We need a pair of pneumatic clamps, one left-hand and one right-hand, for the robot gripper frames in our panel shops. They hold opposite edges of coated boards 16 to 16.5 mm thick. We run these machines ourselves and pay for every repair, so a fitter must be able to change worn parts with hand tools, and one set of mechanical spares should fit both hands. Think mid-priced: solid, nothing fancy. About 200 pairs a year.

Build them on the double-acting compact cylinder we already stock: 32 mm bore, 5 mm stroke, 45 mm square, 38 mm long, with a magnet on the piston and round switch grooves. Each end has four M6 threads on a 34 mm square; the rear ones bolt to the frame. The 16 mm rod stands 7 mm out when retracted and has an M8 thread 13 mm deep. The two Rc 1/8 ports must face the same way on both hands.

Each clamp carries 2 kg with a threefold margin against slipping (take friction as 0.2). At 5 bar I want 5 N m of closing torque at the jaw. The jaw should swing 13 degrees, leave 5 mm clear over the board when open, and grip at least 8 mm in from the edge. Air can climb to 10 bar and nothing may break. Keep each clamp within 105 mm of the frame and 60 mm square, not counting fittings and leads, and the pair under 1.1 kg. The board's face towards the frame is the finished one, so don't mark it. One clamp per pair should tell our 24 V controller that it has closed on the board. An emergency stop or a burst hose mustn't drop the board; the valves are ours, so tell us what to fit. It's dry and dusty indoors, and each clamp closes about a million times a year.

---

**What the cylinder gives**

Closing by pulling the rod in uses the ring area round the rod: π/4 × (32² − 16²) = 603 mm². That is 302 N at 5 bar and 603 N at 10 bar. Pushing gives 402 N at 5 bar, but the stroke is only 5 mm either way.

The slip target sets the grip. Two faces at 0.2 friction, 2 kg and a factor of three need 3 × 19.6 / (2 × 0.2) = 147 N at the jaw's tip. The strength case is a closing pull at 10 bar. Opening is unloaded, because the jaw then moves through free air and the piston stops inside the cylinder.

**Why the rod works a lever**

A plate fixed straight to the rod is the simplest clamp. It fails on travel: 5 mm of clearance plus 0.5 mm of board variation needs 5.5 mm. It would also grip about 21 mm off the axis and put 302 N × 21 mm = 6.3 N m on a short rod guide.

So the jaw is a lever. A rocker hinged between rod and board could use the stronger push, but its hinge would be pulled off the cylinder and would stand where the board's edge has to go. I put the hinge on the far side of the rod and the board on the near side. The rod pulls the jaw down between them, so both hinge and rest are pressed onto the cylinder's front face. At 10 bar the rest takes up to 307 N and the hinge up to 302 N, and the grip puts only small tipping loads on the screws.

The lever arm is boxed in. Torque needs at least 5 N m / 302 N = 16.6 mm. Swing needs at most 5 mm / 0.227 rad = 22 mm on average. I set the jaw's pull pin 20 mm along the jaw from the hinge. With a 16 mm board the effective arm is 19.1 mm, which gives 5.8 N m and about 151 N at a tip 38.3 mm out. I estimate that friction takes an eighth of that, which would leave the 2 kg a factor of only 2.7. So the regulator must give 5.6 bar at the clamps. The model still has 5 bar, and the shops have yet to agree to the higher setting.

**Keeping side load off the rod**

The jaw pin moves on an arc and the rod moves straight. A pin in a slot would absorb the difference, but it slides on a line contact under full load, a million times a year. A short link has two full round bearings instead.

The link is 18.5 mm between pins, placed so that it comes nearly into line as the jaw shuts. It leans 11.9° when open and 2.6° to 3.3° on the boards. At 5.6 bar the rod pulls 338 N, and the force across it is then 338 × tan 3.3° = 19.5 N at most. I estimate that the rod bears about 20 N for a long life, which has to be confirmed. On the boards the piston stands 0.7 to 1.0 mm off its rear stop, so the force goes into the board and not into the stop.

**The hinge and the jaw**

The bracket is a steel T, 10 mm thick, on two of the front threads. Its hinge is 50 mm above the cylinder. The post is 20.7 mm wide and passes between the screw heads. A hardened washer on each side makes 22.7 mm inside a 23 mm jaw fork, leaving 0.3 mm of end play. If the jaw is blocked fully open at 10 bar, 127 N pushes the hinge sideways: 127 × 39 / 345 mm³ = 14 MPa in the post.

The jaw is 44 × 36 × 10 mm, thinning to 3 mm at the tip, where bending vanishes. Its weakest section is at the clevis screw. With 370 N at the tip, the most that 10 bar gives in any position, stress there is 370 × 19 / 385 mm³ = about 18 MPa. C45 yields at about 340 MPa, so it carries that easily, and the mass limit doesn't force me to aluminium.

**One knuckle, three pieces**

Rod eye, link and jaw clevis share one joint: a 5 mm tongue in a 5.2 mm slot, 9 mm over the flats, on a 5.96 mm pin in 6 mm reamed holes. The joint's tightest section is the two fork cheeks beside the hole: 616 N / 13.4 mm² = 46 MPa at 10 bar. The pins are 420 stainless steel, greased, with a clip at each end. They have to be hardened, which the model doesn't call for yet.

The clevis sits by a tenon in a pocket of the jaw. This stops it turning and keeps its pin in line with the hinge; one M5 screw holds it.

**A rest that neither marks nor loosens**

The rest touches the finished face, so it is acetal, 25 mm high. Its top falls away at both ends to keep the ends off the board. The flat middle is 26 mm long, so the 36 mm jaw overhangs it by 5 mm at each end. Acetal creeps under a screw head, so each screw passes through a steel sleeve 0.06 mm shorter than its seat. The washer nips the plastic by 0 to 0.12 mm and then stands on steel.

**Two hands from one set of pieces**

Bracket, jaw and rest are symmetrical about the plane that holds the rod's axis and cuts the hinge pin in half, and the cylinder's threads form a square. Turning the mechanism half a turn about the rod gives the other hand, with the ports where they were.

**Making 400 of each**

At 400 to 800 of each piece a year, moulds and forging dies don't pay. The knuckles come from 12 mm round bar, the bracket and jaw from flat bar and the rest from plate. That asks for straight outlines, a 2 mm radius in the pocket's corners, and holes that can be reamed in line. C45 pieces are nickel or zinc plated for a dry shop.

**Holding on without power**

A link pushed past dead centre would lock without air, but only at one board thickness, and ours varies by 0.5 mm. Air therefore holds the grip. The front port closes the jaw, and it needs a pilot-operated check valve directly in it, released only by pressure in the opening line. The main valve must be detented, with two solenoids, and the stop must cut both solenoids and the supply.

**Knowing that it has closed**

A two-wire 24 V switch sits in a groove of the left cylinder, set where the magnet stands at the grip. Its lead leaves at the front, since the rear is against the frame, and runs past the bracket's foot to a tie.

**Assembly and repair**

The rod eye goes in first, then the link and its pin. The rest and bracket are screwed on at 5 N m. Jaw and clevis are joined on the bench, then hung on the hinge pin and pinned to the link. On the left clamp, the switch and its tie go on last.

To change a rest, a fitter pulls the jaw's link pin and swings the jaw back. The post's end stays within 5.9 mm of the hinge and the fork's floor is 6 mm away, so the jaw goes right over. Two screws then free the rest.

**Check against the brief**

- Closing torque 5 N m: 5.8 to 5.9 N m before friction. I estimate about 5.1 N m after it, so there is almost no margin. To be tested.
- 2 kg with a factor of three: to be tested. At 5 bar it would be missed, with 3.1 before friction and about 2.7 after it. The 5.6 bar setting gives 2.7 × 5.6 / 5 = 3.0, with nothing to spare and the side load still just under 20 N. Both rest on my estimates, so the grip must be measured and the rod's limit confirmed at that pressure.
- Swing 13°: met, 13.5° over the full stroke.
- Clearance 5 mm: met, 6.1 mm over the edge of a 16.5 mm board.
- Grip 8 mm in: met, 9.8 mm, if the frame stops the board 11 mm from the rod axis, clear of the clevis.
- 10 bar: strength met for the steel pieces, open for the cylinder's rod guide. The linkage's worst place is the rod eye's stud, if the jaw jams fully open: 603 N / 30.2 mm² + 127 N × 9.3 mm / 23.4 mm³ = about 70 MPa, a fifth of C45's yield. Tightening the stud adds to that, and its torque has still to be set. Side load rises to 35 N, so running at that pressure would shorten the cylinder's life. In the jam it is 127 N, and SMC must confirm that the guide survives it.
- Size: met, 94.5 mm long with the jaw open (limit 105 mm), 51 × 52 mm across (limit 60 mm square).
- Mass: met, 970 g the pair (limit 1.1 kg).
- Interfaces, ports and common spares: met. The rear M6 threads on 34 mm stay free for the frame, the ports face the same way, and both hands take the same mechanical pieces.
- Finished face: to be tested. The other face meets the jaw along its steel tip edge, because the jaw leans 5° to 6° on the board; this may dent a soft coating. The shops must say whether that face may be marked; if not, the jaw needs a soft pad.
- Closed signal: missed. The switch reads position, not force, and an empty jaw stops only 0.7 to 1.0 mm further on, while such a switch stays on over a few millimetres. Before release, the left clamp must also sense the board itself and signal only once the jaw has reached it. Which sensor does that in dust, where it fits within the 60 mm and how it joins the switch's signal have to be worked out and then tested. The model doesn't have this board sensing.
- Stop or burst hose: depends on the valves above; the clamp alone doesn't hold. To be tested.
- A million closings a year in dust: to be tested. The greased pins are open.
- Repair with hand tools: met for pins and jaw. The link comes off with its two pins. Rest, rod eye and clevis unscrew if their thread locker is a removable grade, which has to be specified. The thrust washers are bonded on, so they are changed with the bracket.
- Cost: not costed.

design.py (build123d, millimetres) builds the pieces and their assembly, and ends with product, the parts list, where each made piece names the folder of its shop programs. Its other words: bodies: what moves as one, the first standing still; cables: drawn only; order: each copy with the way it comes from, and how far; show: about six seconds of the product at work; stands: false if it is held, hung or bolted down; mounted: what a wall, door or bench holds; part_of: the larger machine; in_place: wound, tied or threaded where it sits; yearly: how many are made in a year; spec: the ratings, loads, sizes and flows of such a product; tolerances: datums, sizes and fits that matter, by piece.

FILE: design.py
"""A left-hand and a right-hand pneumatic lever clamp, each on a bought 32 x 5 compact cylinder.

Axes of one clamp: Z runs out along the rod from the cylinder's front face,
X from the bracket to the rest block, and Y along the pins.
"""
from math import asin, atan2, copysign, cos, degrees, pi, radians, sin, sqrt, tan

from build123d import *


# Threads: ISO metric coarse as (diameter, pitch, tap drill)
M5, M6, M8 = (5, 0.8, 4.2), (6, 1, 5), (8, 1.25, 6.8)
STUD_RELIEF_D, STUD_RELIEF_W, STUD_CHAMFER = 6.2, 2.5, 0.9  # run-out of the M8 stud
LEAD_IN, EDGE_BREAK = 0.3, 0.25

# Cylinder SMC CDQ2A32-5DZ, supplied sealed, greased and leak-tested. Its case:
BORE, STROKE = 32, 5
BODY_W, BODY_L, BODY_FLATS = 45, 38, 41
LOBE_R, LOBE_FOOT, LOBE_CREST = 5.5, 13, 15
SIDE_CRESTS = (14, -16.5)  # on the two sides, the lobes by the ports rise steeply and the others gently
RIDGE_W, RIDGE_TOP, LEDGE_TOP, PROFILE_R = 14, 27, 21.7, 0.5
GROOVE_AT, GROOVE_OUT, GROOVE_D, GROOVE_MOUTH = 10.7, 18.3, 4.2, 3.2  # SMC round groove for D-M9 switches
BOLT_PITCH = 34  # CQ2 size 32 mounting faces, 4 x M6 at each end
BOLT_THREAD_L, BOLT_DRILL_L, BOLT_SINK_D = 10, 13, 6.6
PORT, PORT_TAPER = (9.728, 0.907, 8.2), 1 / 16  # Rc 1/8 to ISO 7-1: an R 1/8 fitting seals in the thread
PORTS_Z, PORT_SINK_D = (-10.5, -30.5), 10.6
PORT_THREAD_L, PORT_DRILL_L, PASSAGE_D = 7.5, 9, 3
REAR_RECESS_D = 14
REAR_RECESS_L, REAR_WALL = 1, 3
SEAT_D, SEAT_L, CIRCLIP_T = 34, 8, 1.5  # seat of the collar and its retaining ring
COLLAR_Z, COLLAR_NOSE_D, COLLAR_END_Z = -4.2, 26, -15
FLOOR_Z = REAR_WALL - BODY_L
BOLT_AT = BOLT_PITCH / 2

# Its piston and rod, from the piston's rear face; CQ2 size 32 female rod end
ROD_BORE, ROD_OUT, ROD_PLAY, PISTON_PLAY = 16, 7, 0.05, 0.1
ROD_END_D, ROD_FLATS, ROD_FLATS_L, ROD_CHAMFER = 15, 14, 5.5, 0.4
ROD_THREAD_L, ROD_DRILL_L = 13, 17
HUB_D, HUB_L, MAGNET_D, MAGNET_T = 22, 3, 29, 3  # air from the rear port passes round the hub
PISTON_L = COLLAR_END_Z - FLOOR_Z - STROKE
ROD_L = ROD_OUT - FLOOR_Z

# Air at the usual and at the highest pressure, and the rod's pull in newtons
BAR, TOP_BAR = 5, 10
PULL, TOP_PULL = (round(bar / 10 * pi / 4 * (BORE ** 2 - ROD_BORE ** 2)) for bar in (BAR, TOP_BAR))
# The tip stands 14.5 to 23.6 over the block, for work 15.8 to 16.8 thick. On such work the link lies within
# 3.8 degrees of the rod: at 0.5 MPa, 13 to 20 N across a rod that bears about 20, and 147 to 153 N at the tip.
# The rest of the stroke only clears the work, with no load on the link; other work needs a block of another height.
GRIP_STROKE = 0.9  # how far the rod stands out on such work

# Pins and their DIN 6799 clips
PIN_HOLE, PIN_PLAY, PIN_OVER, PIN_CHAMFER = 6, 0.04, 2.5, 0.4
PIN_D = PIN_HOLE - PIN_PLAY
CLIP_GROOVE_D, CLIP_GROOVE_W, CLIP_D, CLIP_T, CLIP_GAP = 4, 0.75, 9, 0.7, 0.15

# Bracket
BRACKET_T, FOOT_H, POST_W = 10, 11, 20.7
POST_R, POST_RAMP_L, POST_RAMP_H = 3, 4, 2.5
HINGE_X, HINGE_Z = BRACKET_T / 2 - BODY_W / 2, 50
POST_TOP = HINGE_Z + BRACKET_T / 2
THRUST_WASHER = (8, 10, 1)  # bore, outside, thickness
SPIGOT_D, SPIGOT_H = THRUST_WASHER[0] - 0.1, 0.9  # on each side of the post, the seat of a thrust washer

# M6 screws whose washers are captive on a neck under the head
BOLT_CLEAR_D, BOLT_L, BOLT_NECK = 6.4, 20, (5.3, 2.5)
SPRING_WASHER = (5.5, 9.9, 1.6)
PLAIN_WASHER = (5.5, 11, 1.6)  # ISO 10673 type S

# Jaw, from its hinge
JAW_L, JAW_W, JAW_T, JAW_TIP_T = 44, 36, 10, 3
JAW_TIP_X = JAW_L - JAW_T / 2
JAW_CREASE_X, JAW_BACK_ANGLE, JAW_TIP_ANGLE, JAW_FACET_W = 16.5, 12, 28, 1.5
JAW_FORK_W, JAW_FORK_X, JAW_FORK_LEAD = 23, 6, 0.5
LEVER = 20
JAW_SINK_D, JAW_SINK_L, JAW_SINK_CHAMFER = 9.5, 6, 0.6
JAW_CLEAR_D, JAW_SCREW_L = 5.5, 8
# A tenon on the clevis is screwed down on the floor of a pocket in the jaw. Its flanks keep the link pin
# parallel to the hinge within 0.5 degrees. Each is (length, width, corner radius).
POCKET, POCKET_DEPTH, TENON_PLAY, TENON_PROUD = (9.5, 8, 2), 1.5, 0.06, 0.15
TENON = (POCKET[0] - TENON_PLAY, POCKET[1] - TENON_PLAY, POCKET[2])

# Knuckles: rod eye, link and jaw clevis
KNUCKLE_D, KNUCKLE_FLATS, NOSE_R = 12, 9, 6.5
KNUCKLE_TIP, KNUCKLE_CLEAR = 5.5, 6  # from a pin to the nose beyond it, and to the shoulder behind it
SLOT_W, TONGUE_W = 5.2, 5
LINK_L, CLEVIS_REACH = 18.5, 10
# The eye's reach brings the link nearly into line with the rod as the jaw shuts, and keeps the piston off its stop
# on the thinnest work.
EYE_REACH, EYE_STUD_L = 6.8, 11  # the eye, and the link's fork round it

# Rest block
BLOCK_X0, BLOCK_X1, BLOCK_W, BLOCK_H = 5, 28, 50, 25
BLOCK_RAMP_L, BLOCK_RAMP_H, BLOCK_RELIEF_D = 12, 2.5, 18
BLOCK_SINK_D, BLOCK_SEAT_Z = 11.5, 10.5
# Steel sleeves, pressed in flush with the underside, locate the block on its screws within 0.1. Seat and sleeve are
# held close in height, so the washer only nips the acetal before the sleeve takes the preload
BLOCK_HOLE_D, SLEEVE_BORE, SLEEVE_PRESS, BLOCK_SQUEEZE = 9, 6.2, 0.08, 0.06
SEAT_TOL = 0.03  # plus or minus, on the seat's height and on the sleeve's length
SLEEVE_D, SLEEVE_L = BLOCK_HOLE_D + SLEEVE_PRESS, BLOCK_SEAT_Z - BLOCK_SQUEEZE
SLEEVE_LEAD = (0.15, 0.5)  # across and along

# Auto switch D-M9B in a groove under the left cylinder
SWITCH_L, SWITCH_D, SWITCH_NECK, SWITCH_SENSES_AT = 22, 4, 2.8, 6
SWITCH_SCREW_D, SWITCH_SCREW_L, SWITCH_SCREW_TIP, SWITCH_SCREW_AT = 2.5, 4, 1.9, 2.5
SWITCH_Z = FLOOR_Z + HUB_L + MAGNET_T / 2 + GRIP_STROKE - SWITCH_SENSES_AT  # over the magnet when the jaw grips
# The screw stands on the groove's round floor and lifts the switch against the lips.
SWITCH_LIFT = (sqrt(GROOVE_D ** 2 - GROOVE_MOUTH ** 2) - sqrt(SWITCH_D ** 2 - GROOVE_MOUTH ** 2)) / 2
SWITCH_SCREW_TOP = SWITCH_SCREW_L - sqrt(GROOVE_D ** 2 - SWITCH_SCREW_TIP ** 2) / 2
LEAD_D = 2.7
LEAD_PAST_SCREW = ((-11.3, 20.9, 18), (-0.15, 0, 1))  # (place, heading)
LEAD_ON_FLOOR = [((-89, -34), (-0.5, -1)), ((-94, -63), (0, -1)), ((-90, -90), (0.4, -1)),
                 ((-81, -99), (1, -0.4))]  # (place, heading)
TIE_W, TIE_T, TIE_HEAD, TIE_BORE = 2.5, 1, 4, 2.5
TIE_AT, TIE_LEAN, TIE_TURN = (-13.5, 20.9, 27), -17, -135

# Angles at the two ends of the stroke: of the jaw, shut from square, and of the link against the rod
JAW_SWING, LINK_SWING = (-5.3, 8.3), (0.4, 11.9)

JAW_TILTS = (0, 2.5)
JAW_POSES = [Pos(HINGE_X, 0, HINGE_Z) * Rot(0, tilt, 0) for tilt in JAW_TILTS]
JAW_PINS = [(pose * Pos(LEVER, 0, -JAW_T / 2 - CLEVIS_REACH)).position for pose in JAW_POSES]
LINK_LEANS = [degrees(asin(pin.X / LINK_L)) for pin in JAW_PINS]
ROD_PINS = [Vector(0, 0, pin.Z - sqrt(LINK_L ** 2 - pin.X ** 2)) for pin in JAW_PINS]
CLOSED = [ROD_OUT + EYE_REACH - pin.Z for pin in ROD_PINS]
OPEN = [closed + STROKE for closed in CLOSED]

LEFT_AT, RIGHT_AT = (-54, 0, 21), (62.5, 10, -11)
LIE = atan2((BLOCK_W - BODY_W) / 2, BLOCK_X0 + BODY_W / 2)
AXIS_H = BODY_W / 2 * (cos(LIE) + sin(LIE))

UP = (Align.CENTER, Align.CENTER, Align.MIN)
DOWN = (Align.CENTER, Align.CENTER, Align.MAX)
ALONG_Y = Rot(-90, 0, 0)

# Mouths of the cylinder's tapped holes, with Z pointing out
BOLT_HOLES = [face * Pos(x, y) for face in (Pos(), Pos(0, 0, -BODY_L) * Rot(180, 0, 0))
              for x in (-BOLT_AT, BOLT_AT) for y in (-BOLT_AT, BOLT_AT)]
PORTS = [Pos(0, RIDGE_TOP, z) * ALONG_Y for z in PORTS_Z]


def drill_point(d):
    """Length of the cone of a 118 degree drill."""
    return d / 2 / tan(radians(59))


def tapped_hole(thread, thread_l, drill_l, sink_d, pointed=True, taper=0):
    """A countersunk blind tapped hole, from z = 0 down."""
    r, core = thread[0] / 2, thread[2] / 2
    with BuildPart(mode=Mode.PRIVATE) as hole:
        with BuildSketch(Plane.XZ):
            Polygon((0, 0), (0, -drill_l - pointed * drill_point(thread[2])), (core, -drill_l), (core, -thread_l),
                    (r - taper * thread_l / 2, -thread_l), (r, r - sink_d / 2), (sink_d / 2, 0), align=None)
        revolve(axis=Axis.Z)
    return hole.part


def pin_hole(across, sides=(1, -1)):
    """A reamed hole along Y through the origin, with a lead-in on the sides named."""
    r = PIN_HOLE / 2
    with BuildPart(mode=Mode.PRIVATE) as hole:
        Cylinder(r, across, rotation=(90, 0, 0))
        with Locations(*[Rot(-90 * side, 0, 0) * Pos(0, 0, across / 2) for side in sides]):
            Cone(r, r + LEAD_IN, LEAD_IN, align=DOWN)
    return hole.part


def stud_outline(length):
    """Half section of an M8 stud below a shoulder at z = 0, from its tip."""
    r, neck = M8[0] / 2, STUD_RELIEF_D / 2
    return [(0, -length), (r - STUD_CHAMFER, -length), (r, STUD_CHAMFER - length),
            (r, -STUD_RELIEF_W), (neck, -STUD_RELIEF_W), (neck, 0)]


def body_section():
    """The extruded profile: four corner lobes, eight switch grooves and the port ridge on +Y."""
    flat, crest = BODY_FLATS / 2, BODY_W / 2
    with BuildSketch(mode=Mode.PRIVATE) as section:
        Rectangle(BODY_FLATS, BODY_FLATS)
        for side_crest in SIDE_CRESTS:
            end = copysign(1, side_crest)
            with BuildLine():
                Polyline((flat, end * LOBE_FOOT), (crest, side_crest), (crest, end * crest),
                         (LOBE_CREST, end * crest), (LOBE_FOOT, end * flat), close=True)
            make_face()
        mirror(about=Plane.YZ)
        fillet(section.vertices().sort_by_distance((0, 0, 0))[-4:], LOBE_R)
        Rectangle(RIDGE_W, RIDGE_TOP, align=(Align.CENTER, Align.MIN))
        fillet(section.vertices().group_by(Axis.Y)[-1], PROFILE_R)
        RectangleRounded(2 * GROOVE_AT - GROOVE_MOUTH, LEDGE_TOP, PROFILE_R, align=(Align.CENTER, Align.MIN))
        with PolarLocations(GROOVE_OUT, 4), GridLocations(0, 2 * GROOVE_AT, 1, 2):
            Circle(GROOVE_D / 2, mode=Mode.SUBTRACT)
            Rectangle(GROOVE_D, GROOVE_MOUTH, align=(Align.MIN, Align.CENTER), mode=Mode.SUBTRACT)
    return section.sketch


def circlip_section(band=2.5, shift=0.7, lug_d=5, eye_d=2.5, gap=8):
    outside = SEAT_D / 2
    lug_r = outside - band + shift
    lug_angle = degrees(asin((gap + lug_d) / 2 / lug_r))
    with BuildSketch(Plane.XY.offset(COLLAR_Z), mode=Mode.PRIVATE) as section:
        Circle(outside)
        with Locations((0, shift)):
            Circle(outside - band + shift, mode=Mode.SUBTRACT)
        Rectangle(gap + lug_d, outside, align=(Align.CENTER, Align.MIN), mode=Mode.SUBTRACT)
        with PolarLocations(lug_r, 2, 90 - lug_angle, 2 * lug_angle, endpoint=True):
            Circle(lug_d / 2)
            Circle(eye_d / 2, mode=Mode.SUBTRACT)
    return section.sketch


def make_body():
    """The fixed part of the cylinder: tube, collar and retaining ring."""
    section, circlip = body_section(), circlip_section()
    bolt_hole = tapped_hole(M6, BOLT_THREAD_L, BOLT_DRILL_L, BOLT_SINK_D)
    port = tapped_hole(PORT, PORT_THREAD_L, PORT_DRILL_L, PORT_SINK_D, pointed=False, taper=PORT_TAPER)
    seat, bore, nose, guide = SEAT_D / 2, BORE / 2, COLLAR_NOSE_D / 2, ROD_BORE / 2
    with BuildPart() as body:
        extrude(section, amount=BODY_L, dir=(0, 0, -1))
        with BuildSketch(Plane.XZ):
            Polygon((0, 0), (0, FLOOR_Z), (bore, FLOOR_Z), (bore, -SEAT_L), (nose, -SEAT_L), (nose, COLLAR_END_Z),
                    (guide, COLLAR_END_Z), (guide, COLLAR_Z), (seat, COLLAR_Z), (seat, -LEAD_IN),
                    (seat + LEAD_IN, 0), align=None)
        revolve(axis=Axis.Z, mode=Mode.SUBTRACT)
        extrude(circlip, amount=CIRCLIP_T, dir=(0, 0, 1))
        with Locations((0, 0, -BODY_L)):
            Cone(REAR_RECESS_D / 2, REAR_RECESS_D / 2 - REAR_RECESS_L, REAR_RECESS_L, align=UP, mode=Mode.SUBTRACT)
        with Locations(*BOLT_HOLES):
            add(bolt_hole, mode=Mode.SUBTRACT)
        with Locations(*PORTS):
            add(port, mode=Mode.SUBTRACT)
            Cylinder(PASSAGE_D / 2, RIDGE_TOP - (bore + nose) / 2, align=DOWN, mode=Mode.SUBTRACT)
    return body.part


def make_rod():
    """The moving part of the cylinder: magnet, piston and rod."""
    magnet, land, r, end = MAGNET_D / 2, (BORE - PISTON_PLAY) / 2, (ROD_BORE - ROD_PLAY) / 2, ROD_END_D / 2
    land_z, neck_z = HUB_L + MAGNET_T, ROD_L - ROD_FLATS_L
    thread = tapped_hole(M8, ROD_THREAD_L, ROD_DRILL_L, M8[0] + 2 * LEAD_IN)
    with BuildPart() as rod:
        with BuildSketch(Plane.XZ):
            Polygon((0, 0), (HUB_D / 2, 0), (HUB_D / 2, HUB_L), (magnet, HUB_L), (magnet, land_z), (land, land_z),
                    (land, PISTON_L), (r, PISTON_L), (r, neck_z - 2 * ROD_CHAMFER), (end, neck_z),
                    (end, ROD_L - ROD_CHAMFER), (end - ROD_CHAMFER, ROD_L), (0, ROD_L), align=None)
        revolve(axis=Axis.Z)
        with Locations((0, 0, ROD_L)):
            add(thread, mode=Mode.SUBTRACT)
            with PolarLocations(ROD_FLATS / 2, 2):
                Box(r, ROD_BORE, ROD_FLATS_L, align=(Align.MIN, Align.CENTER, Align.MAX), mode=Mode.SUBTRACT)
    return rod.part


def post_end_outline():
    """The post's end as (x, z) from the hinge: the corner that is rounded, and a ramp that clears the jaw."""
    half = BRACKET_T / 2
    return [(-half, half), (half - POST_RAMP_L, half), (half, half - POST_RAMP_H)]


def make_bracket():
    half, across = BRACKET_T / 2, POST_W + 2 * SPIGOT_H
    hole = pin_hole(across)
    with BuildPart() as bracket:
        with BuildSketch(Plane.XZ) as side:
            with Locations((HINGE_X, HINGE_Z)):
                Polygon((-half, -HINGE_Z), (half, -HINGE_Z), *reversed(post_end_outline()), align=None)
            fillet(side.vertices().group_by(Axis.Y)[-1].sort_by(Axis.X)[0], POST_R)
        extrude(amount=POST_W / 2, both=True)
        with Locations((HINGE_X, 0, HINGE_Z)):
            Cylinder(SPIGOT_D / 2, across, rotation=(90, 0, 0))
            rims = bracket.edges().sort_by(Axis.Y)
            chamfer([rims[0], rims[-1]], LEAD_IN)
            add(hole, mode=Mode.SUBTRACT)
        with Locations((HINGE_X, 0, 0)):
            Box(BRACKET_T, BODY_W, FOOT_H, align=UP)
        with Locations((-BOLT_AT, 0, FOOT_H)), GridLocations(0, BOLT_PITCH, 1, 2):
            Hole(BOLT_CLEAR_D / 2)
    return bracket.part


def jaw_outline():
    """The jaw's side as (x, z): a flat gripping face, and a back with two bevels that a narrow facet blends."""
    half, back, tip = JAW_T / 2, tan(radians(JAW_BACK_ANGLE)), tan(radians(JAW_TIP_ANGLE))
    run = (JAW_T - JAW_TIP_T - back * (JAW_TIP_X - JAW_CREASE_X)) / (tip - back) - JAW_FACET_W / 2
    facet_x = JAW_TIP_X - run - JAW_FACET_W
    return [(-half, -half), (JAW_TIP_X, -half), (JAW_TIP_X, JAW_TIP_T - half),
            (JAW_TIP_X - run, JAW_TIP_T - half + tip * run), (facet_x, half - back * (facet_x - JAW_CREASE_X)),
            (JAW_CREASE_X, half), (-half, half)]


def make_jaw():
    hole, gripping_face = pin_hole(JAW_W), Plane.XY.offset(-JAW_T / 2)
    with BuildPart() as jaw:
        with BuildSketch(Plane.XZ):
            Polygon(*jaw_outline(), align=None)
        extrude(amount=JAW_W / 2, both=True)
        sides = jaw.edges().group_by(Axis.Y)
        chamfer(sides[0] + sides[-1], EDGE_BREAK)
        add(hole, mode=Mode.SUBTRACT)
        Box(2 * JAW_FORK_X, JAW_FORK_W, JAW_T, mode=Mode.SUBTRACT)
        with BuildSketch(gripping_face):  # leads the fork over the thrust washers
            Rectangle(2 * (JAW_FORK_X + JAW_FORK_LEAD), JAW_FORK_W + 2 * JAW_FORK_LEAD)
        extrude(amount=JAW_FORK_LEAD, taper=45, mode=Mode.SUBTRACT)
        with Locations((LEVER, 0, JAW_T / 2)):
            CounterBoreHole(JAW_CLEAR_D / 2, JAW_SINK_D / 2, JAW_SINK_L)
            Cone(JAW_SINK_D / 2, JAW_SINK_D / 2 + JAW_SINK_CHAMFER, JAW_SINK_CHAMFER, align=DOWN, mode=Mode.SUBTRACT)
        with BuildSketch(gripping_face), Locations((LEVER, 0)):
            RectangleRounded(*POCKET)
        extrude(amount=POCKET_DEPTH, mode=Mode.SUBTRACT)
        chamfer(jaw.faces().sort_by(Axis.Z)[0].inner_wires()[0].edges(), LEAD_IN)
    return jaw.part


def knuckle(across, slotted, behind=KNUCKLE_CLEAR):
    """The end of a round bar, with two flats and a nose toward +Z, about a pin along Y at the origin."""
    hole = pin_hole(across)
    with BuildPart(mode=Mode.PRIVATE) as end:
        with BuildSketch(Plane.XZ):
            with Locations((0, KNUCKLE_TIP - NOSE_R)):
                Circle(NOSE_R)
                Rectangle(2 * NOSE_R, 2 * NOSE_R, align=(Align.CENTER, Align.MAX))
        extrude(amount=across / 2, both=True)
        if not slotted:
            chamfer(end.edges().filter_by(GeomType.CIRCLE), LEAD_IN)  # leads the tongue into its fork
        with Locations((0, 0, -behind)):
            Cylinder(KNUCKLE_D / 2, behind + KNUCKLE_CLEAR, align=UP, mode=Mode.INTERSECT)
        add(hole, mode=Mode.SUBTRACT)
        if slotted:
            Box(2 * NOSE_R, SLOT_W, 2 * KNUCKLE_CLEAR, mode=Mode.SUBTRACT)
    return end.part


def make_jaw_clevis():
    """The jaw's gripping face is at z = 0, and the fork points to +Z."""
    fork = knuckle(KNUCKLE_FLATS, slotted=True, behind=CLEVIS_REACH - TENON_PROUD)
    with BuildPart() as clevis:
        with Locations((0, 0, CLEVIS_REACH)):
            add(fork)
        with BuildSketch(Plane.XY.offset(-POCKET_DEPTH)):
            RectangleRounded(*TENON)
        extrude(amount=POCKET_DEPTH + TENON_PROUD)
        chamfer(clevis.edges().group_by(Axis.Z)[0], LEAD_IN)
        Hole(M5[0] / 2)
    return clevis.part


def make_link():
    """A fork round the pin at z = 0, and a tongue round the other."""
    fork, tongue = knuckle(KNUCKLE_FLATS, slotted=True), knuckle(TONGUE_W, slotted=False)
    with BuildPart() as link:
        with Locations((0, 0, LINK_L / 2)):
            Cylinder(KNUCKLE_D / 2, LINK_L - 2 * KNUCKLE_CLEAR)
        add(fork, rotation=(180, 0, 0))
        with Locations((0, 0, LINK_L)):
            add(tongue)
    return link.part


def make_rod_eye():
    """Its shoulder is at z = 0, above the stud that goes into the rod."""
    tongue, r, collar_h = knuckle(TONGUE_W, slotted=False), KNUCKLE_D / 2, EYE_REACH - KNUCKLE_CLEAR
    with BuildPart() as eye:
        with BuildSketch(Plane.XZ):
            Polygon(*stud_outline(EYE_STUD_L), (r, 0), (r, collar_h), (0, collar_h), align=None)
        revolve(axis=Axis.Z)
        with Locations((0, 0, EYE_REACH)):
            add(tongue)
    return eye.part


def block_outline():
    """The block's face as (y, z): its top falls away at both ends."""
    half, low = BLOCK_W / 2, BLOCK_H - BLOCK_RAMP_H
    return [(-half, 0), (half, 0), (half, low), (half - BLOCK_RAMP_L, BLOCK_H),
            (BLOCK_RAMP_L - half, BLOCK_H), (-half, low)]


def make_block():
    with BuildPart() as block:
        with BuildSketch(Plane.YZ.offset(BLOCK_X0)):
            Polygon(*block_outline(), align=None)
        extrude(amount=BLOCK_X1 - BLOCK_X0)
        Hole(BLOCK_RELIEF_D / 2)
        with Locations((BOLT_AT, 0, BLOCK_H)), GridLocations(0, BOLT_PITCH, 1, 2):
            CounterBoreHole(BLOCK_HOLE_D / 2, BLOCK_SINK_D / 2, BLOCK_H - BLOCK_SEAT_Z)
        chamfer([rim.edge() for rim in block.faces().sort_by(Axis.Z)[0].inner_wires()], LEAD_IN)
    return block.part


def sleeve_outline():
    """The sleeve's outside as (radius, z), from the end that is pressed in first."""
    r, (across, along) = SLEEVE_D / 2, SLEEVE_LEAD
    return [(r - across, SLEEVE_L), (r, SLEEVE_L - along), (r, 0)]


def make_block_sleeve():
    with BuildPart() as sleeve:
        with BuildSketch(Plane.XZ):
            Polygon((0, SLEEVE_L), (0, 0), *reversed(sleeve_outline()), align=None)
        revolve(axis=Axis.Z)
        Hole(SLEEVE_BORE / 2)
    return sleeve.part


def grooved_pin(grip):
    """A pin about its middle, with a clip groove on each side of what it passes through."""
    with BuildPart() as pin:
        Cylinder(PIN_D / 2, grip + 2 * PIN_OVER)
        chamfer(pin.edges().filter_by(GeomType.CIRCLE), PIN_CHAMFER)
        with BuildSketch(Plane.XZ):
            with Locations((CLIP_GROOVE_D / 2, 0)), GridLocations(0, grip + 2 * CLIP_GAP + CLIP_GROOVE_W, 1, 2):
                Rectangle(PIN_D, CLIP_GROOVE_W, align=(Align.MIN, Align.CENTER))
        revolve(axis=Axis.Z, mode=Mode.SUBTRACT)
    return pin.part


def make_hinge_pin():
    return grooved_pin(JAW_W)


def make_link_pin():
    return grooved_pin(KNUCKLE_FLATS)


def make_ring(bore, outside, thickness):
    with BuildPart() as ring:
        Cylinder(outside / 2, thickness, align=UP)
        Hole(bore / 2)
    return ring.part


def make_spring_washer(gap=0.6):
    bore, outside, thickness = SPRING_WASHER
    with BuildPart() as washer:
        Cylinder(outside / 2, thickness, align=UP)
        Hole(bore / 2)
        with Locations((outside / 2, 0, 0)):
            Box(outside, gap, outside, rotation=(15, 0, 0), mode=Mode.SUBTRACT)
    return washer.part


def make_pin_clip(mouth=3.34, window=(1.8, 1.6, 0.5)):
    """DIN 6799 clip with three lands, open toward +X."""
    with BuildPart() as clip:
        with BuildSketch():
            Circle(CLIP_D / 2)
            Circle(CLIP_GROOVE_D / 2, mode=Mode.SUBTRACT)
            Rectangle(CLIP_D, mouth, align=(Align.MIN, Align.CENTER), mode=Mode.SUBTRACT)
            with PolarLocations(CLIP_GROOVE_D / 2, 2, 120, 120, endpoint=True):
                RectangleRounded(*window, mode=Mode.SUBTRACT)
        extrude(amount=CLIP_T)
    return clip.part


def make_cap_screw(d, length, head_d, key, neck=None, knurls=30, flute_r=1.5, flute_depth=0.05):
    """ISO 4762 screw with a knurled head; a neck (diameter, length) keeps a washer."""
    with BuildPart() as screw:
        Cylinder(head_d / 2, d, align=UP)
        Cylinder(d / 2, length, align=DOWN)
        ends = screw.edges().filter_by(GeomType.CIRCLE).sort_by(Axis.Z)
        chamfer([ends[0], ends[-1]], d / 10)
        with BuildSketch(Plane.XY.offset(d)):
            RegularPolygon(key / 2, 6, major_radius=False)
        extrude(amount=-0.55 * d, mode=Mode.SUBTRACT)
        with BuildSketch(Plane.XY.offset(d)):
            with PolarLocations(head_d / 2 + flute_r - flute_depth, knurls):
                Circle(flute_r)
        extrude(amount=-0.8 * d, mode=Mode.SUBTRACT)
        if neck:
            with BuildSketch():
                Circle(d)
                Circle(neck[0] / 2, mode=Mode.SUBTRACT)
            extrude(amount=-neck[1], mode=Mode.SUBTRACT)
    return screw.part


def make_switch():
    """It lies along Z with its neck toward +Y; the lead leaves the top end."""
    with BuildPart() as switch:
        with BuildSketch():
            Circle(SWITCH_D / 2)
            Rectangle(SWITCH_NECK, SWITCH_D / 2, align=(Align.CENTER, Align.MIN))
        extrude(amount=SWITCH_L)
        with Locations(Pos(0, 0, SWITCH_SCREW_AT) * Rot(90, 0, 0)):
            Hole(SWITCH_SCREW_D / 2)
    return switch.part


def make_switch_screw(key=1.3):
    with BuildPart() as screw:
        Cylinder(SWITCH_SCREW_D / 2, SWITCH_SCREW_L, align=DOWN)
        chamfer(screw.edges().sort_by(Axis.Z)[0], (SWITCH_SCREW_D - SWITCH_SCREW_TIP) / 2)
        with BuildSketch():
            RegularPolygon(key / 2, 6, major_radius=False)
        extrude(amount=-1.2 * key, mode=Mode.SUBTRACT)
    return screw.part


def make_cable_tie():
    with BuildPart() as tie:
        Cylinder(TIE_BORE / 2 + TIE_T, TIE_W)
        with Locations((TIE_BORE / 2, 0, 0)):
            Box(TIE_HEAD - TIE_T, TIE_HEAD, TIE_HEAD, align=(Align.MIN, Align.CENTER, Align.CENTER))
        Hole(TIE_BORE / 2)
    return tie.part


def lying(at, lean):
    x, y, heading = at
    level = Plane(origin=(0, 0, 0), x_dir=(0, -1, 0), z_dir=(-1, 0, 0)).location
    return Pos(x, y, AXIS_H) * Rot(0, 0, heading) * Rot(degrees(lean), 0, 0) * level


# The left hand is the right hand's clamp turned half a turn about the rod.
CYLINDERS = [lying(LEFT_AT, LIE), lying(RIGHT_AT, -LIE)]
CLAMPS = [CYLINDERS[0] * Rot(0, 0, 180), CYLINDERS[1]]
JAWS = [c * pose for c, pose in zip(CLAMPS, JAW_POSES)]
EYES = [c * Pos(pin) for c, pin in zip(CLAMPS, ROD_PINS)]
HINGE_PINS = [j * ALONG_Y * Rot(0, 0, turn) for j, turn in zip(JAWS, (0, 180))]
LINK_PINS = [c * Pos(pin) * ALONG_Y * Rot(0, 0, 180) for c, *pins in zip(CLAMPS, ROD_PINS, JAW_PINS) for pin in pins]
BOTH_ENDS = (Rot(0, 0, 0), Rot(180, 0, 0))
CLIPS = [pin * end * Pos(0, 0, grip / 2 + CLIP_GAP + (CLIP_GROOVE_W - CLIP_T) / 2)
         for pins, grip in ((LINK_PINS, KNUCKLE_FLATS), (HINGE_PINS, JAW_W)) for pin in pins for end in BOTH_ENDS]
BRACKET_BOLTS = [c * Pos(-BOLT_AT, y, FOOT_H) for c in CLAMPS for y in (-BOLT_AT, BOLT_AT)]
BLOCK_BOLTS = [c * Pos(BOLT_AT, y, BLOCK_SEAT_Z) for c in CLAMPS for y in (-BOLT_AT, BOLT_AT)]
SWITCH_GROOVE = CLAMPS[0] * Pos(-GROOVE_AT, GROOVE_OUT, 0)
SWITCH = SWITCH_GROOVE * Pos(0, SWITCH_LIFT, SWITCH_Z)
SWITCH_SCREW = SWITCH_GROOVE * Pos(0, SWITCH_SCREW_TOP, SWITCH_Z + SWITCH_SCREW_AT) * ALONG_Y
CABLE_TIE = CLAMPS[0] * Pos(TIE_AT) * Rot(0, TIE_LEAN, 0) * Rot(0, 0, TIE_TURN)


def point(place, x=0, y=0, z=0):
    return list((place * Pos(x, y, z)).position)


def way(place, x, y, z):
    return list((place * Pos(x, y, z)).position - place.position)


def mechanism(n, hand):
    """Bodies, joints, drive and order of assembly of clamp n."""
    clamp, closed, opened = CLAMPS[n - 1], CLOSED[n - 1], OPEN[n - 1]
    across, pins, out = way(clamp, 1, 0, 0), way(clamp, 0, 1, 0), way(clamp, 0, 0, 1)
    behind, back = way(clamp, -1, 0, 0), way(clamp, 0, 0, -1)
    rod, link, jaw, stroke = (f"{hand} {name}" for name in ("rod", "link", "jaw", "stroke"))

    def one(*names):
        return [f"{name}-{n}" for name in names]

    def two(name, pair=n):
        return [f"{name}-{2 * pair - 1}", f"{name}-{2 * pair}"]

    def put(copies, side, travel=45):
        return {"put": copies, "from": side, "travel": travel}

    def screws(screw, washer):
        return [put(list(unit), out) for unit in zip(two(screw), two(washer))]

    tip = point(JAWS[n - 1], JAW_TIP_X, 0, -JAW_T / 2)
    rod_pin, jaw_pin = two("Link pin")
    rod_clips, jaw_clips, hinge_clips = (two("Pin clip", k) for k in (2 * n - 1, 2 * n, len(LINK_PINS) + n))
    return {
        # Each pin floats in its holes between two clips, and is listed with one side of its joint
        "bodies": {
            rod: one("Rod", "Rod eye") + [rod_pin] + rod_clips,
            link: one("Link"),
            jaw: one("Jaw", "Jaw clevis", "Jaw screw") + [jaw_pin] + jaw_clips,
        },
        # The rod eye's stud, the jaw screw and the block screws also have thread locker, which isn't listed
        "joins": [[sleeve, f"Block-{n}", "press"] for sleeve in two("Block sleeve")]
        + [[washer, f"Bracket-{n}", "glue"] for washer in two("Thrust washer")],
        "joints": [
            {"name": stroke, "type": "slide", "on": "frame", "moves": rod,
             "at": point(clamp, z=(COLLAR_Z + COLLAR_END_Z) / 2), "axis": out, "range": [closed, opened]},
            {"name": f"{hand} rod pin", "type": "hinge", "on": rod, "moves": link, "at": point(EYES[n - 1]),
             "axis": pins, "range": [lean - LINK_LEANS[n - 1] for lean in LINK_SWING]},
            {"name": f"{hand} hinge", "type": "hinge", "on": "frame", "moves": jaw, "at": point(JAWS[n - 1]),
             "axis": pins, "range": [tilt - JAW_TILTS[n - 1] for tilt in JAW_SWING]},
        ],
        "loops": [{"between": [link, jaw], "at": point(clamp, *JAW_PINS[n - 1]), "axis": pins}],
        "stops": [
            {"joint": stroke, "at": closed, "between": one("Rod", "Body")},
            {"joint": stroke, "at": opened, "between": one("Rod", "Body")},
        ],
        "drives": [{"joint": stroke, "by": one("Body", "Rod"), "rated": PULL, "peak": TOP_PULL, "speed": 500}],
        # The payload is an estimate: a third of what 147 N at the tip holds by friction of 0.2 on two faces
        "tools": [{"on": f"Jaw-{n}", "at": tip, "payload_kg": 2}],
        # At 0.5 MPa the jaw grips with 5.7 to 6.0 N m, less friction; at 1.0 MPa its tip stays under 385 N
        "work": [{"drive": stroke, "by": "fluid", "out": f"{hand} hinge", "travel": 13, "newtons": 5000,
                  "rated": PULL}],
        "loads": [{"in": f"Body-{n}", "bar": TOP_BAR}, {"on": f"Jaw-{n}", "newtons": 385, "way": out, "at": tip}],
        "flows": [{"of": "air", "bar": TOP_BAR, "bore": 2,
                   "in": point(CYLINDERS[n - 1], 0, RIDGE_TOP - PORT_THREAD_L / 2, port_z),
                   "out": point(CYLINDERS[n - 1], 0, -(BORE + COLLAR_NOSE_D) / 4, room_z)}
                  for port_z, room_z in zip(PORTS_Z, (COLLAR_END_Z + 2, FLOOR_Z + 2))],
        # These screws get 5 N m. Pins, forks and the faces of the thrust washers get lithium grease, NLGI 2.
        "order": [
            put(one("Body", "Rod"), [0, 0, 1], 60),
            put(one("Rod eye"), out),
            put(one("Link"), out, 20), put([rod_pin], pins), put(rod_clips, across, 15),
            {"group": f"{hand} block", "steps": [{"put": one("Block")}, put(two("Block sleeve"), back, 15)]},
            put([f"@{hand} block"], across), *screws("Block screw", "Block washer"),
            # The thrust washers are bonded on their spigots with retaining compound.
            {"group": f"{hand} bracket", "steps": [
                {"put": one("Bracket")},
                *[put([washer], way(clamp, 0, side, 0), 10) for washer, side in zip(two("Thrust washer"), (1, -1))]]},
            put([f"@{hand} bracket"], behind), *screws("Bracket screw", "Spring washer"),
            {"group": f"{hand} finger", "steps": [
                {"put": one("Jaw")}, put(one("Jaw clevis"), back, 10), put(one("Jaw screw"), out, 15)]},
            put([f"@{hand} finger"], out, 22),
            put(one("Hinge pin"), pins), put(hinge_clips, way(HINGE_PINS[n - 1], -1, 0, 0), 15),
            # With this pin out, the jaw swings back and uncovers the block.
            put([jaw_pin], pins), put(jaw_clips, across, 30),
        ],
    }


if __name__ == "__main__":
    body, rod = make_body(), make_rod()
    bracket, block, sleeve, jaw = make_bracket(), make_block(), make_block_sleeve(), make_jaw()
    rod_eye, link, jaw_clevis = make_rod_eye(), make_link(), make_jaw_clevis()
    hinge_pin, link_pin, pin_clip = make_hinge_pin(), make_link_pin(), make_pin_clip()
    thrust_washer, block_washer = make_ring(*THRUST_WASHER), make_ring(*PLAIN_WASHER)
    spring_washer = make_spring_washer()
    bracket_screw = make_cap_screw(M6[0], BOLT_L, head_d=10, key=5, neck=BOLT_NECK)
    block_screw = make_cap_screw(M6[0], BOLT_L, head_d=10, key=5, neck=BOLT_NECK)
    jaw_screw = make_cap_screw(M5[0], JAW_SCREW_L, head_d=8.5, key=4)
    assembly = Compound(children=[
        *[c * body for c in CYLINDERS],  # Body
        *[e * Pos(0, 0, -EYE_REACH - ROD_L) * rod for e in EYES],  # Rod
        *[e * Pos(0, 0, -EYE_REACH) * rod_eye for e in EYES],  # Rod eye
        *[e * Rot(0, lean, 0) * link for e, lean in zip(EYES, LINK_LEANS)],  # Link
        *[p * link_pin for p in LINK_PINS],  # Link pin
        *[c * bracket for c in CLAMPS],  # Bracket
        *[b * spring_washer for b in BRACKET_BOLTS],  # Spring washer
        *[b * Pos(0, 0, SPRING_WASHER[2]) * bracket_screw for b in BRACKET_BOLTS],  # Bracket screw
        *[c * block for c in CLAMPS],  # Block
        *[b * Pos(0, 0, -BLOCK_SEAT_Z) * sleeve for b in BLOCK_BOLTS],  # Block sleeve
        *[b * block_washer for b in BLOCK_BOLTS],  # Block washer
        *[b * Pos(0, 0, PLAIN_WASHER[2]) * block_screw for b in BLOCK_BOLTS],  # Block screw
        *[j * jaw for j in JAWS],  # Jaw
        *[j * Pos(LEVER, 0, -JAW_T / 2) * Rot(180, 0, 0) * jaw_clevis for j in JAWS],  # Jaw clevis
        *[j * Pos(LEVER, 0, JAW_T / 2 - JAW_SINK_L) * jaw_screw for j in JAWS],  # Jaw screw
        *[p * hinge_pin for p in HINGE_PINS],  # Hinge pin
        *[p * end * Pos(0, 0, POST_W / 2) * thrust_washer for p in HINGE_PINS for end in BOTH_ENDS],  # Thrust washer
        *[c * pin_clip for c in CLIPS],  # Pin clip
        SWITCH * make_switch(),  # Auto switch-1
        SWITCH_SCREW * make_switch_screw(),  # Switch screw-1
        CABLE_TIE * make_cable_tie(),  # Cable tie-1
    ])


def thread(size, male, start, end, place=Pos()):
    """A thread along the Z axis of a piece, or of a place on it."""
    return {"male": male, "d": size[0], "pitch": size[1], "from": point(place, z=start), "to": point(place, z=end)}


CYLINDER = "SMC CDQ2A32-5DZ pneumatic cylinder, double acting, bore 32, rod 16, stroke 5, 0.05 to 1.0 MPa, Rc 1/8"
BRACKET_SCREW = "socket cap screw M6x20 with captive spring washer"
BLOCK_SCREW = "socket cap screw M6x20 with captive plain washer, ISO 10644"
BOLT_THREAD = [thread(M6, True, -BOLT_NECK[1], -BOLT_L)]
SEAT_RING_X, SLEEVE_END_X = BOLT_AT + (BLOCK_HOLE_D + BLOCK_SINK_D) / 4, (SLEEVE_BORE + SLEEVE_D) / 4
LEFT, RIGHT = mechanism(1, "left"), mechanism(2, "right")

product = {
    "name": "Pair of pneumatic lever clamps on 32 x 5 compact cylinders",
    "yearly": 200,
    "pieces": {
        # The seals inside the cylinder aren't drawn
        "Body": {"bought": CYLINDER, "material": "aluminium 6063-T6", "finish": "anodised aluminium", "grams": 108,
                 "threads": [thread(M6, False, 0, -BOLT_THREAD_L, hole) for hole in BOLT_HOLES]
                 + [thread(PORT, False, 0, -PORT_THREAD_L, port) for port in PORTS]},
        "Rod": {"bought": CYLINDER, "material": "steel C45", "finish": "chrome", "grams": 69,
                "threads": [thread(M8, False, ROD_L, ROD_L - ROD_THREAD_L)]},
        "Rod eye": {"folder": "rod_eye", "material": "steel C45", "finish": "nickel steel",
                    "threads": [thread(M8, True, -STUD_RELIEF_W, -EYE_STUD_L)]},
        "Link": {"folder": "link", "material": "steel C45", "finish": "nickel steel"},
        "Jaw clevis": {"folder": "jaw_clevis", "material": "steel C45", "finish": "nickel steel"},
        "Link pin": {"folder": "link_pin", "material": "stainless steel 420", "finish": "stainless steel"},
        "Hinge pin": {"folder": "hinge_pin", "material": "stainless steel 420", "finish": "stainless steel"},
        "Bracket": {"folder": "bracket", "material": "steel C45", "finish": "zinc steel"},
        "Jaw": {"folder": "jaw", "material": "steel C45", "finish": "zinc steel"},
        "Block": {"folder": "block", "material": "acetal (POM)", "finish": "#e2dad8 plastic"},
        "Block sleeve": {"folder": "block_sleeve", "material": "free-cutting steel 11SMnPb30", "finish": "zinc steel"},
        "Pin clip": {"bought": "DIN6799 4", "finish": "blackened steel"},
        "Thrust washer": {"bought": "hardened shim washer 8 x 10 x 1", "material": "stainless steel 420",
                          "finish": "stainless steel", "grams": 0.2},
        "Bracket screw": {"bought": BRACKET_SCREW, "material": "bolt steel 23MnB4", "finish": "nickel steel",
                          "grams": 7.4, "threads": BOLT_THREAD},
        "Spring washer": {"bought": BRACKET_SCREW, "material": "spring steel", "finish": "nickel steel", "grams": 0.6},
        "Block screw": {"bought": BLOCK_SCREW, "material": "bolt steel 23MnB4", "finish": "nickel steel",
                        "grams": 7.4, "threads": BOLT_THREAD},
        "Block washer": {"bought": BLOCK_SCREW, "material": "steel C45", "finish": "nickel steel", "grams": 0.9},
        "Jaw screw": {"bought": "ISO4762 M5x8", "finish": "nickel steel"},
        "Auto switch": {"bought": "magnetic cylinder sensor D-M9B, two-wire, 24 V DC 40 mA", "material": "PBT-GF30",
                        "finish": "black plastic", "grams": 2,
                        "threads": [{"male": False, "d": SWITCH_SCREW_D, "pitch": 0.45,
                                     "from": [0, SWITCH_D / 2, SWITCH_SCREW_AT],
                                     "to": [0, -SWITCH_D / 2, SWITCH_SCREW_AT]}]},
        "Switch screw": {"bought": "ISO4026 M2.5x4"},
        "Cable tie": {"bought": "cable tie 2.5 mm", "material": "PA6", "finish": "black plastic", "grams": 0.1},
    },
    "tolerances": {
        "Block": {"datums": [[BOLT_AT, 0, 0], *[[BOLT_AT, y, BLOCK_SEAT_Z / 2] for y in (-BOLT_AT, BOLT_AT)]],
                  "features": [{"at": [SEAT_RING_X, y, BLOCK_SEAT_Z], "place": SEAT_TOL} for y in (-BOLT_AT, BOLT_AT)]},
        "Block sleeve": {"datums": [[SLEEVE_END_X, 0, 0], [SLEEVE_D / 2, 0, SLEEVE_L / 2]],
                         "features": [{"at": [SLEEVE_END_X, 0, SLEEVE_L], "place": SEAT_TOL}]},
    },
    "bodies": {"frame": ["Body-1", "Body-2"], **LEFT["bodies"], **RIGHT["bodies"]},
    **{key: LEFT[key] + RIGHT[key] for key in ("joins", "joints", "loops", "stops", "drives", "tools")},
    # Air: 0.5 MPa (the cylinder takes 0.05 to 1.0) from the host's five-port valve; the front port closes the jaw.
    # Only air keeps the grip, so a stop must never vent that port. The host's fitting there is a pilot-operated check
    # valve (SMC ASP330F-01, R 1/8), which only pressure in the opening line releases, and its valve is detented, with
    # two solenoids. The stop cuts both solenoids and the supply; then, as after a burst hose, the jaw stays shut.
    # 24 V DC, 40 mA at most, from an input of the host's controller: through the grey two-core lead (brown +, blue -)
    # to the auto switch, which reports that the left jaw grips.
    "cables": [{"d": LEAD_D, "finish": "#a89f9c plastic", "through": [
        ["frame", point(SWITCH, z=SWITCH_L), way(SWITCH, 0, 0, 1)],
        ["frame", point(SWITCH_GROOVE), way(SWITCH, 0, 0, 1)],
        ["frame", point(CLAMPS[0], *LEAD_PAST_SCREW[0]), way(CLAMPS[0], *LEAD_PAST_SCREW[1])],
        ["frame", point(CABLE_TIE), way(CABLE_TIE, 0, 0, 1)],
        *[["frame", [*place, LEAD_D / 2], [*heading, 0]] for place, heading in LEAD_ON_FLOOR]]}],
    "order": LEFT["order"] + [
        {"put": ["Auto switch-1"], "from": way(SWITCH, 0, 0, -1), "travel": 25},
        # The switch's set screw gets 0.1 N m.
        {"put": ["Switch screw-1"], "from": way(SWITCH, 0, 1, 0), "travel": 10},
        {"put": ["Cable tie-1"], "in_place": "tied"},
    ] + RIGHT["order"],
    "show": [
        {"move": {"left stroke": OPEN[0], "right stroke": OPEN[1]}, "seconds": 1},
        {"move": {"left stroke": CLOSED[0]}, "seconds": 1},
        {"move": {"right stroke": CLOSED[1]}, "seconds": 1},
        {"move": {"left stroke": OPEN[0], "right stroke": OPEN[1]}, "seconds": 1},
        {"move": {"left stroke": CLOSED[0], "right stroke": CLOSED[1]}, "seconds": 1},
        {"move": {"left stroke": 0, "right stroke": 0}, "seconds": 1},
    ],
    "stands": False,
    "mounted": ["Body-1", "Body-2"],
    "part_of": "robot gripper frame",
    "spec": {
        "grams": 970,
        "volts": 24,
        **{key: LEFT[key] + RIGHT[key] for key in ("work", "loads", "flows")},
        "mates": [[f"Body-{n}", face] for n in (1, 2) for face in ("Rc1/8", "M6", f"holes {BOLT_PITCH}")],
    },
}
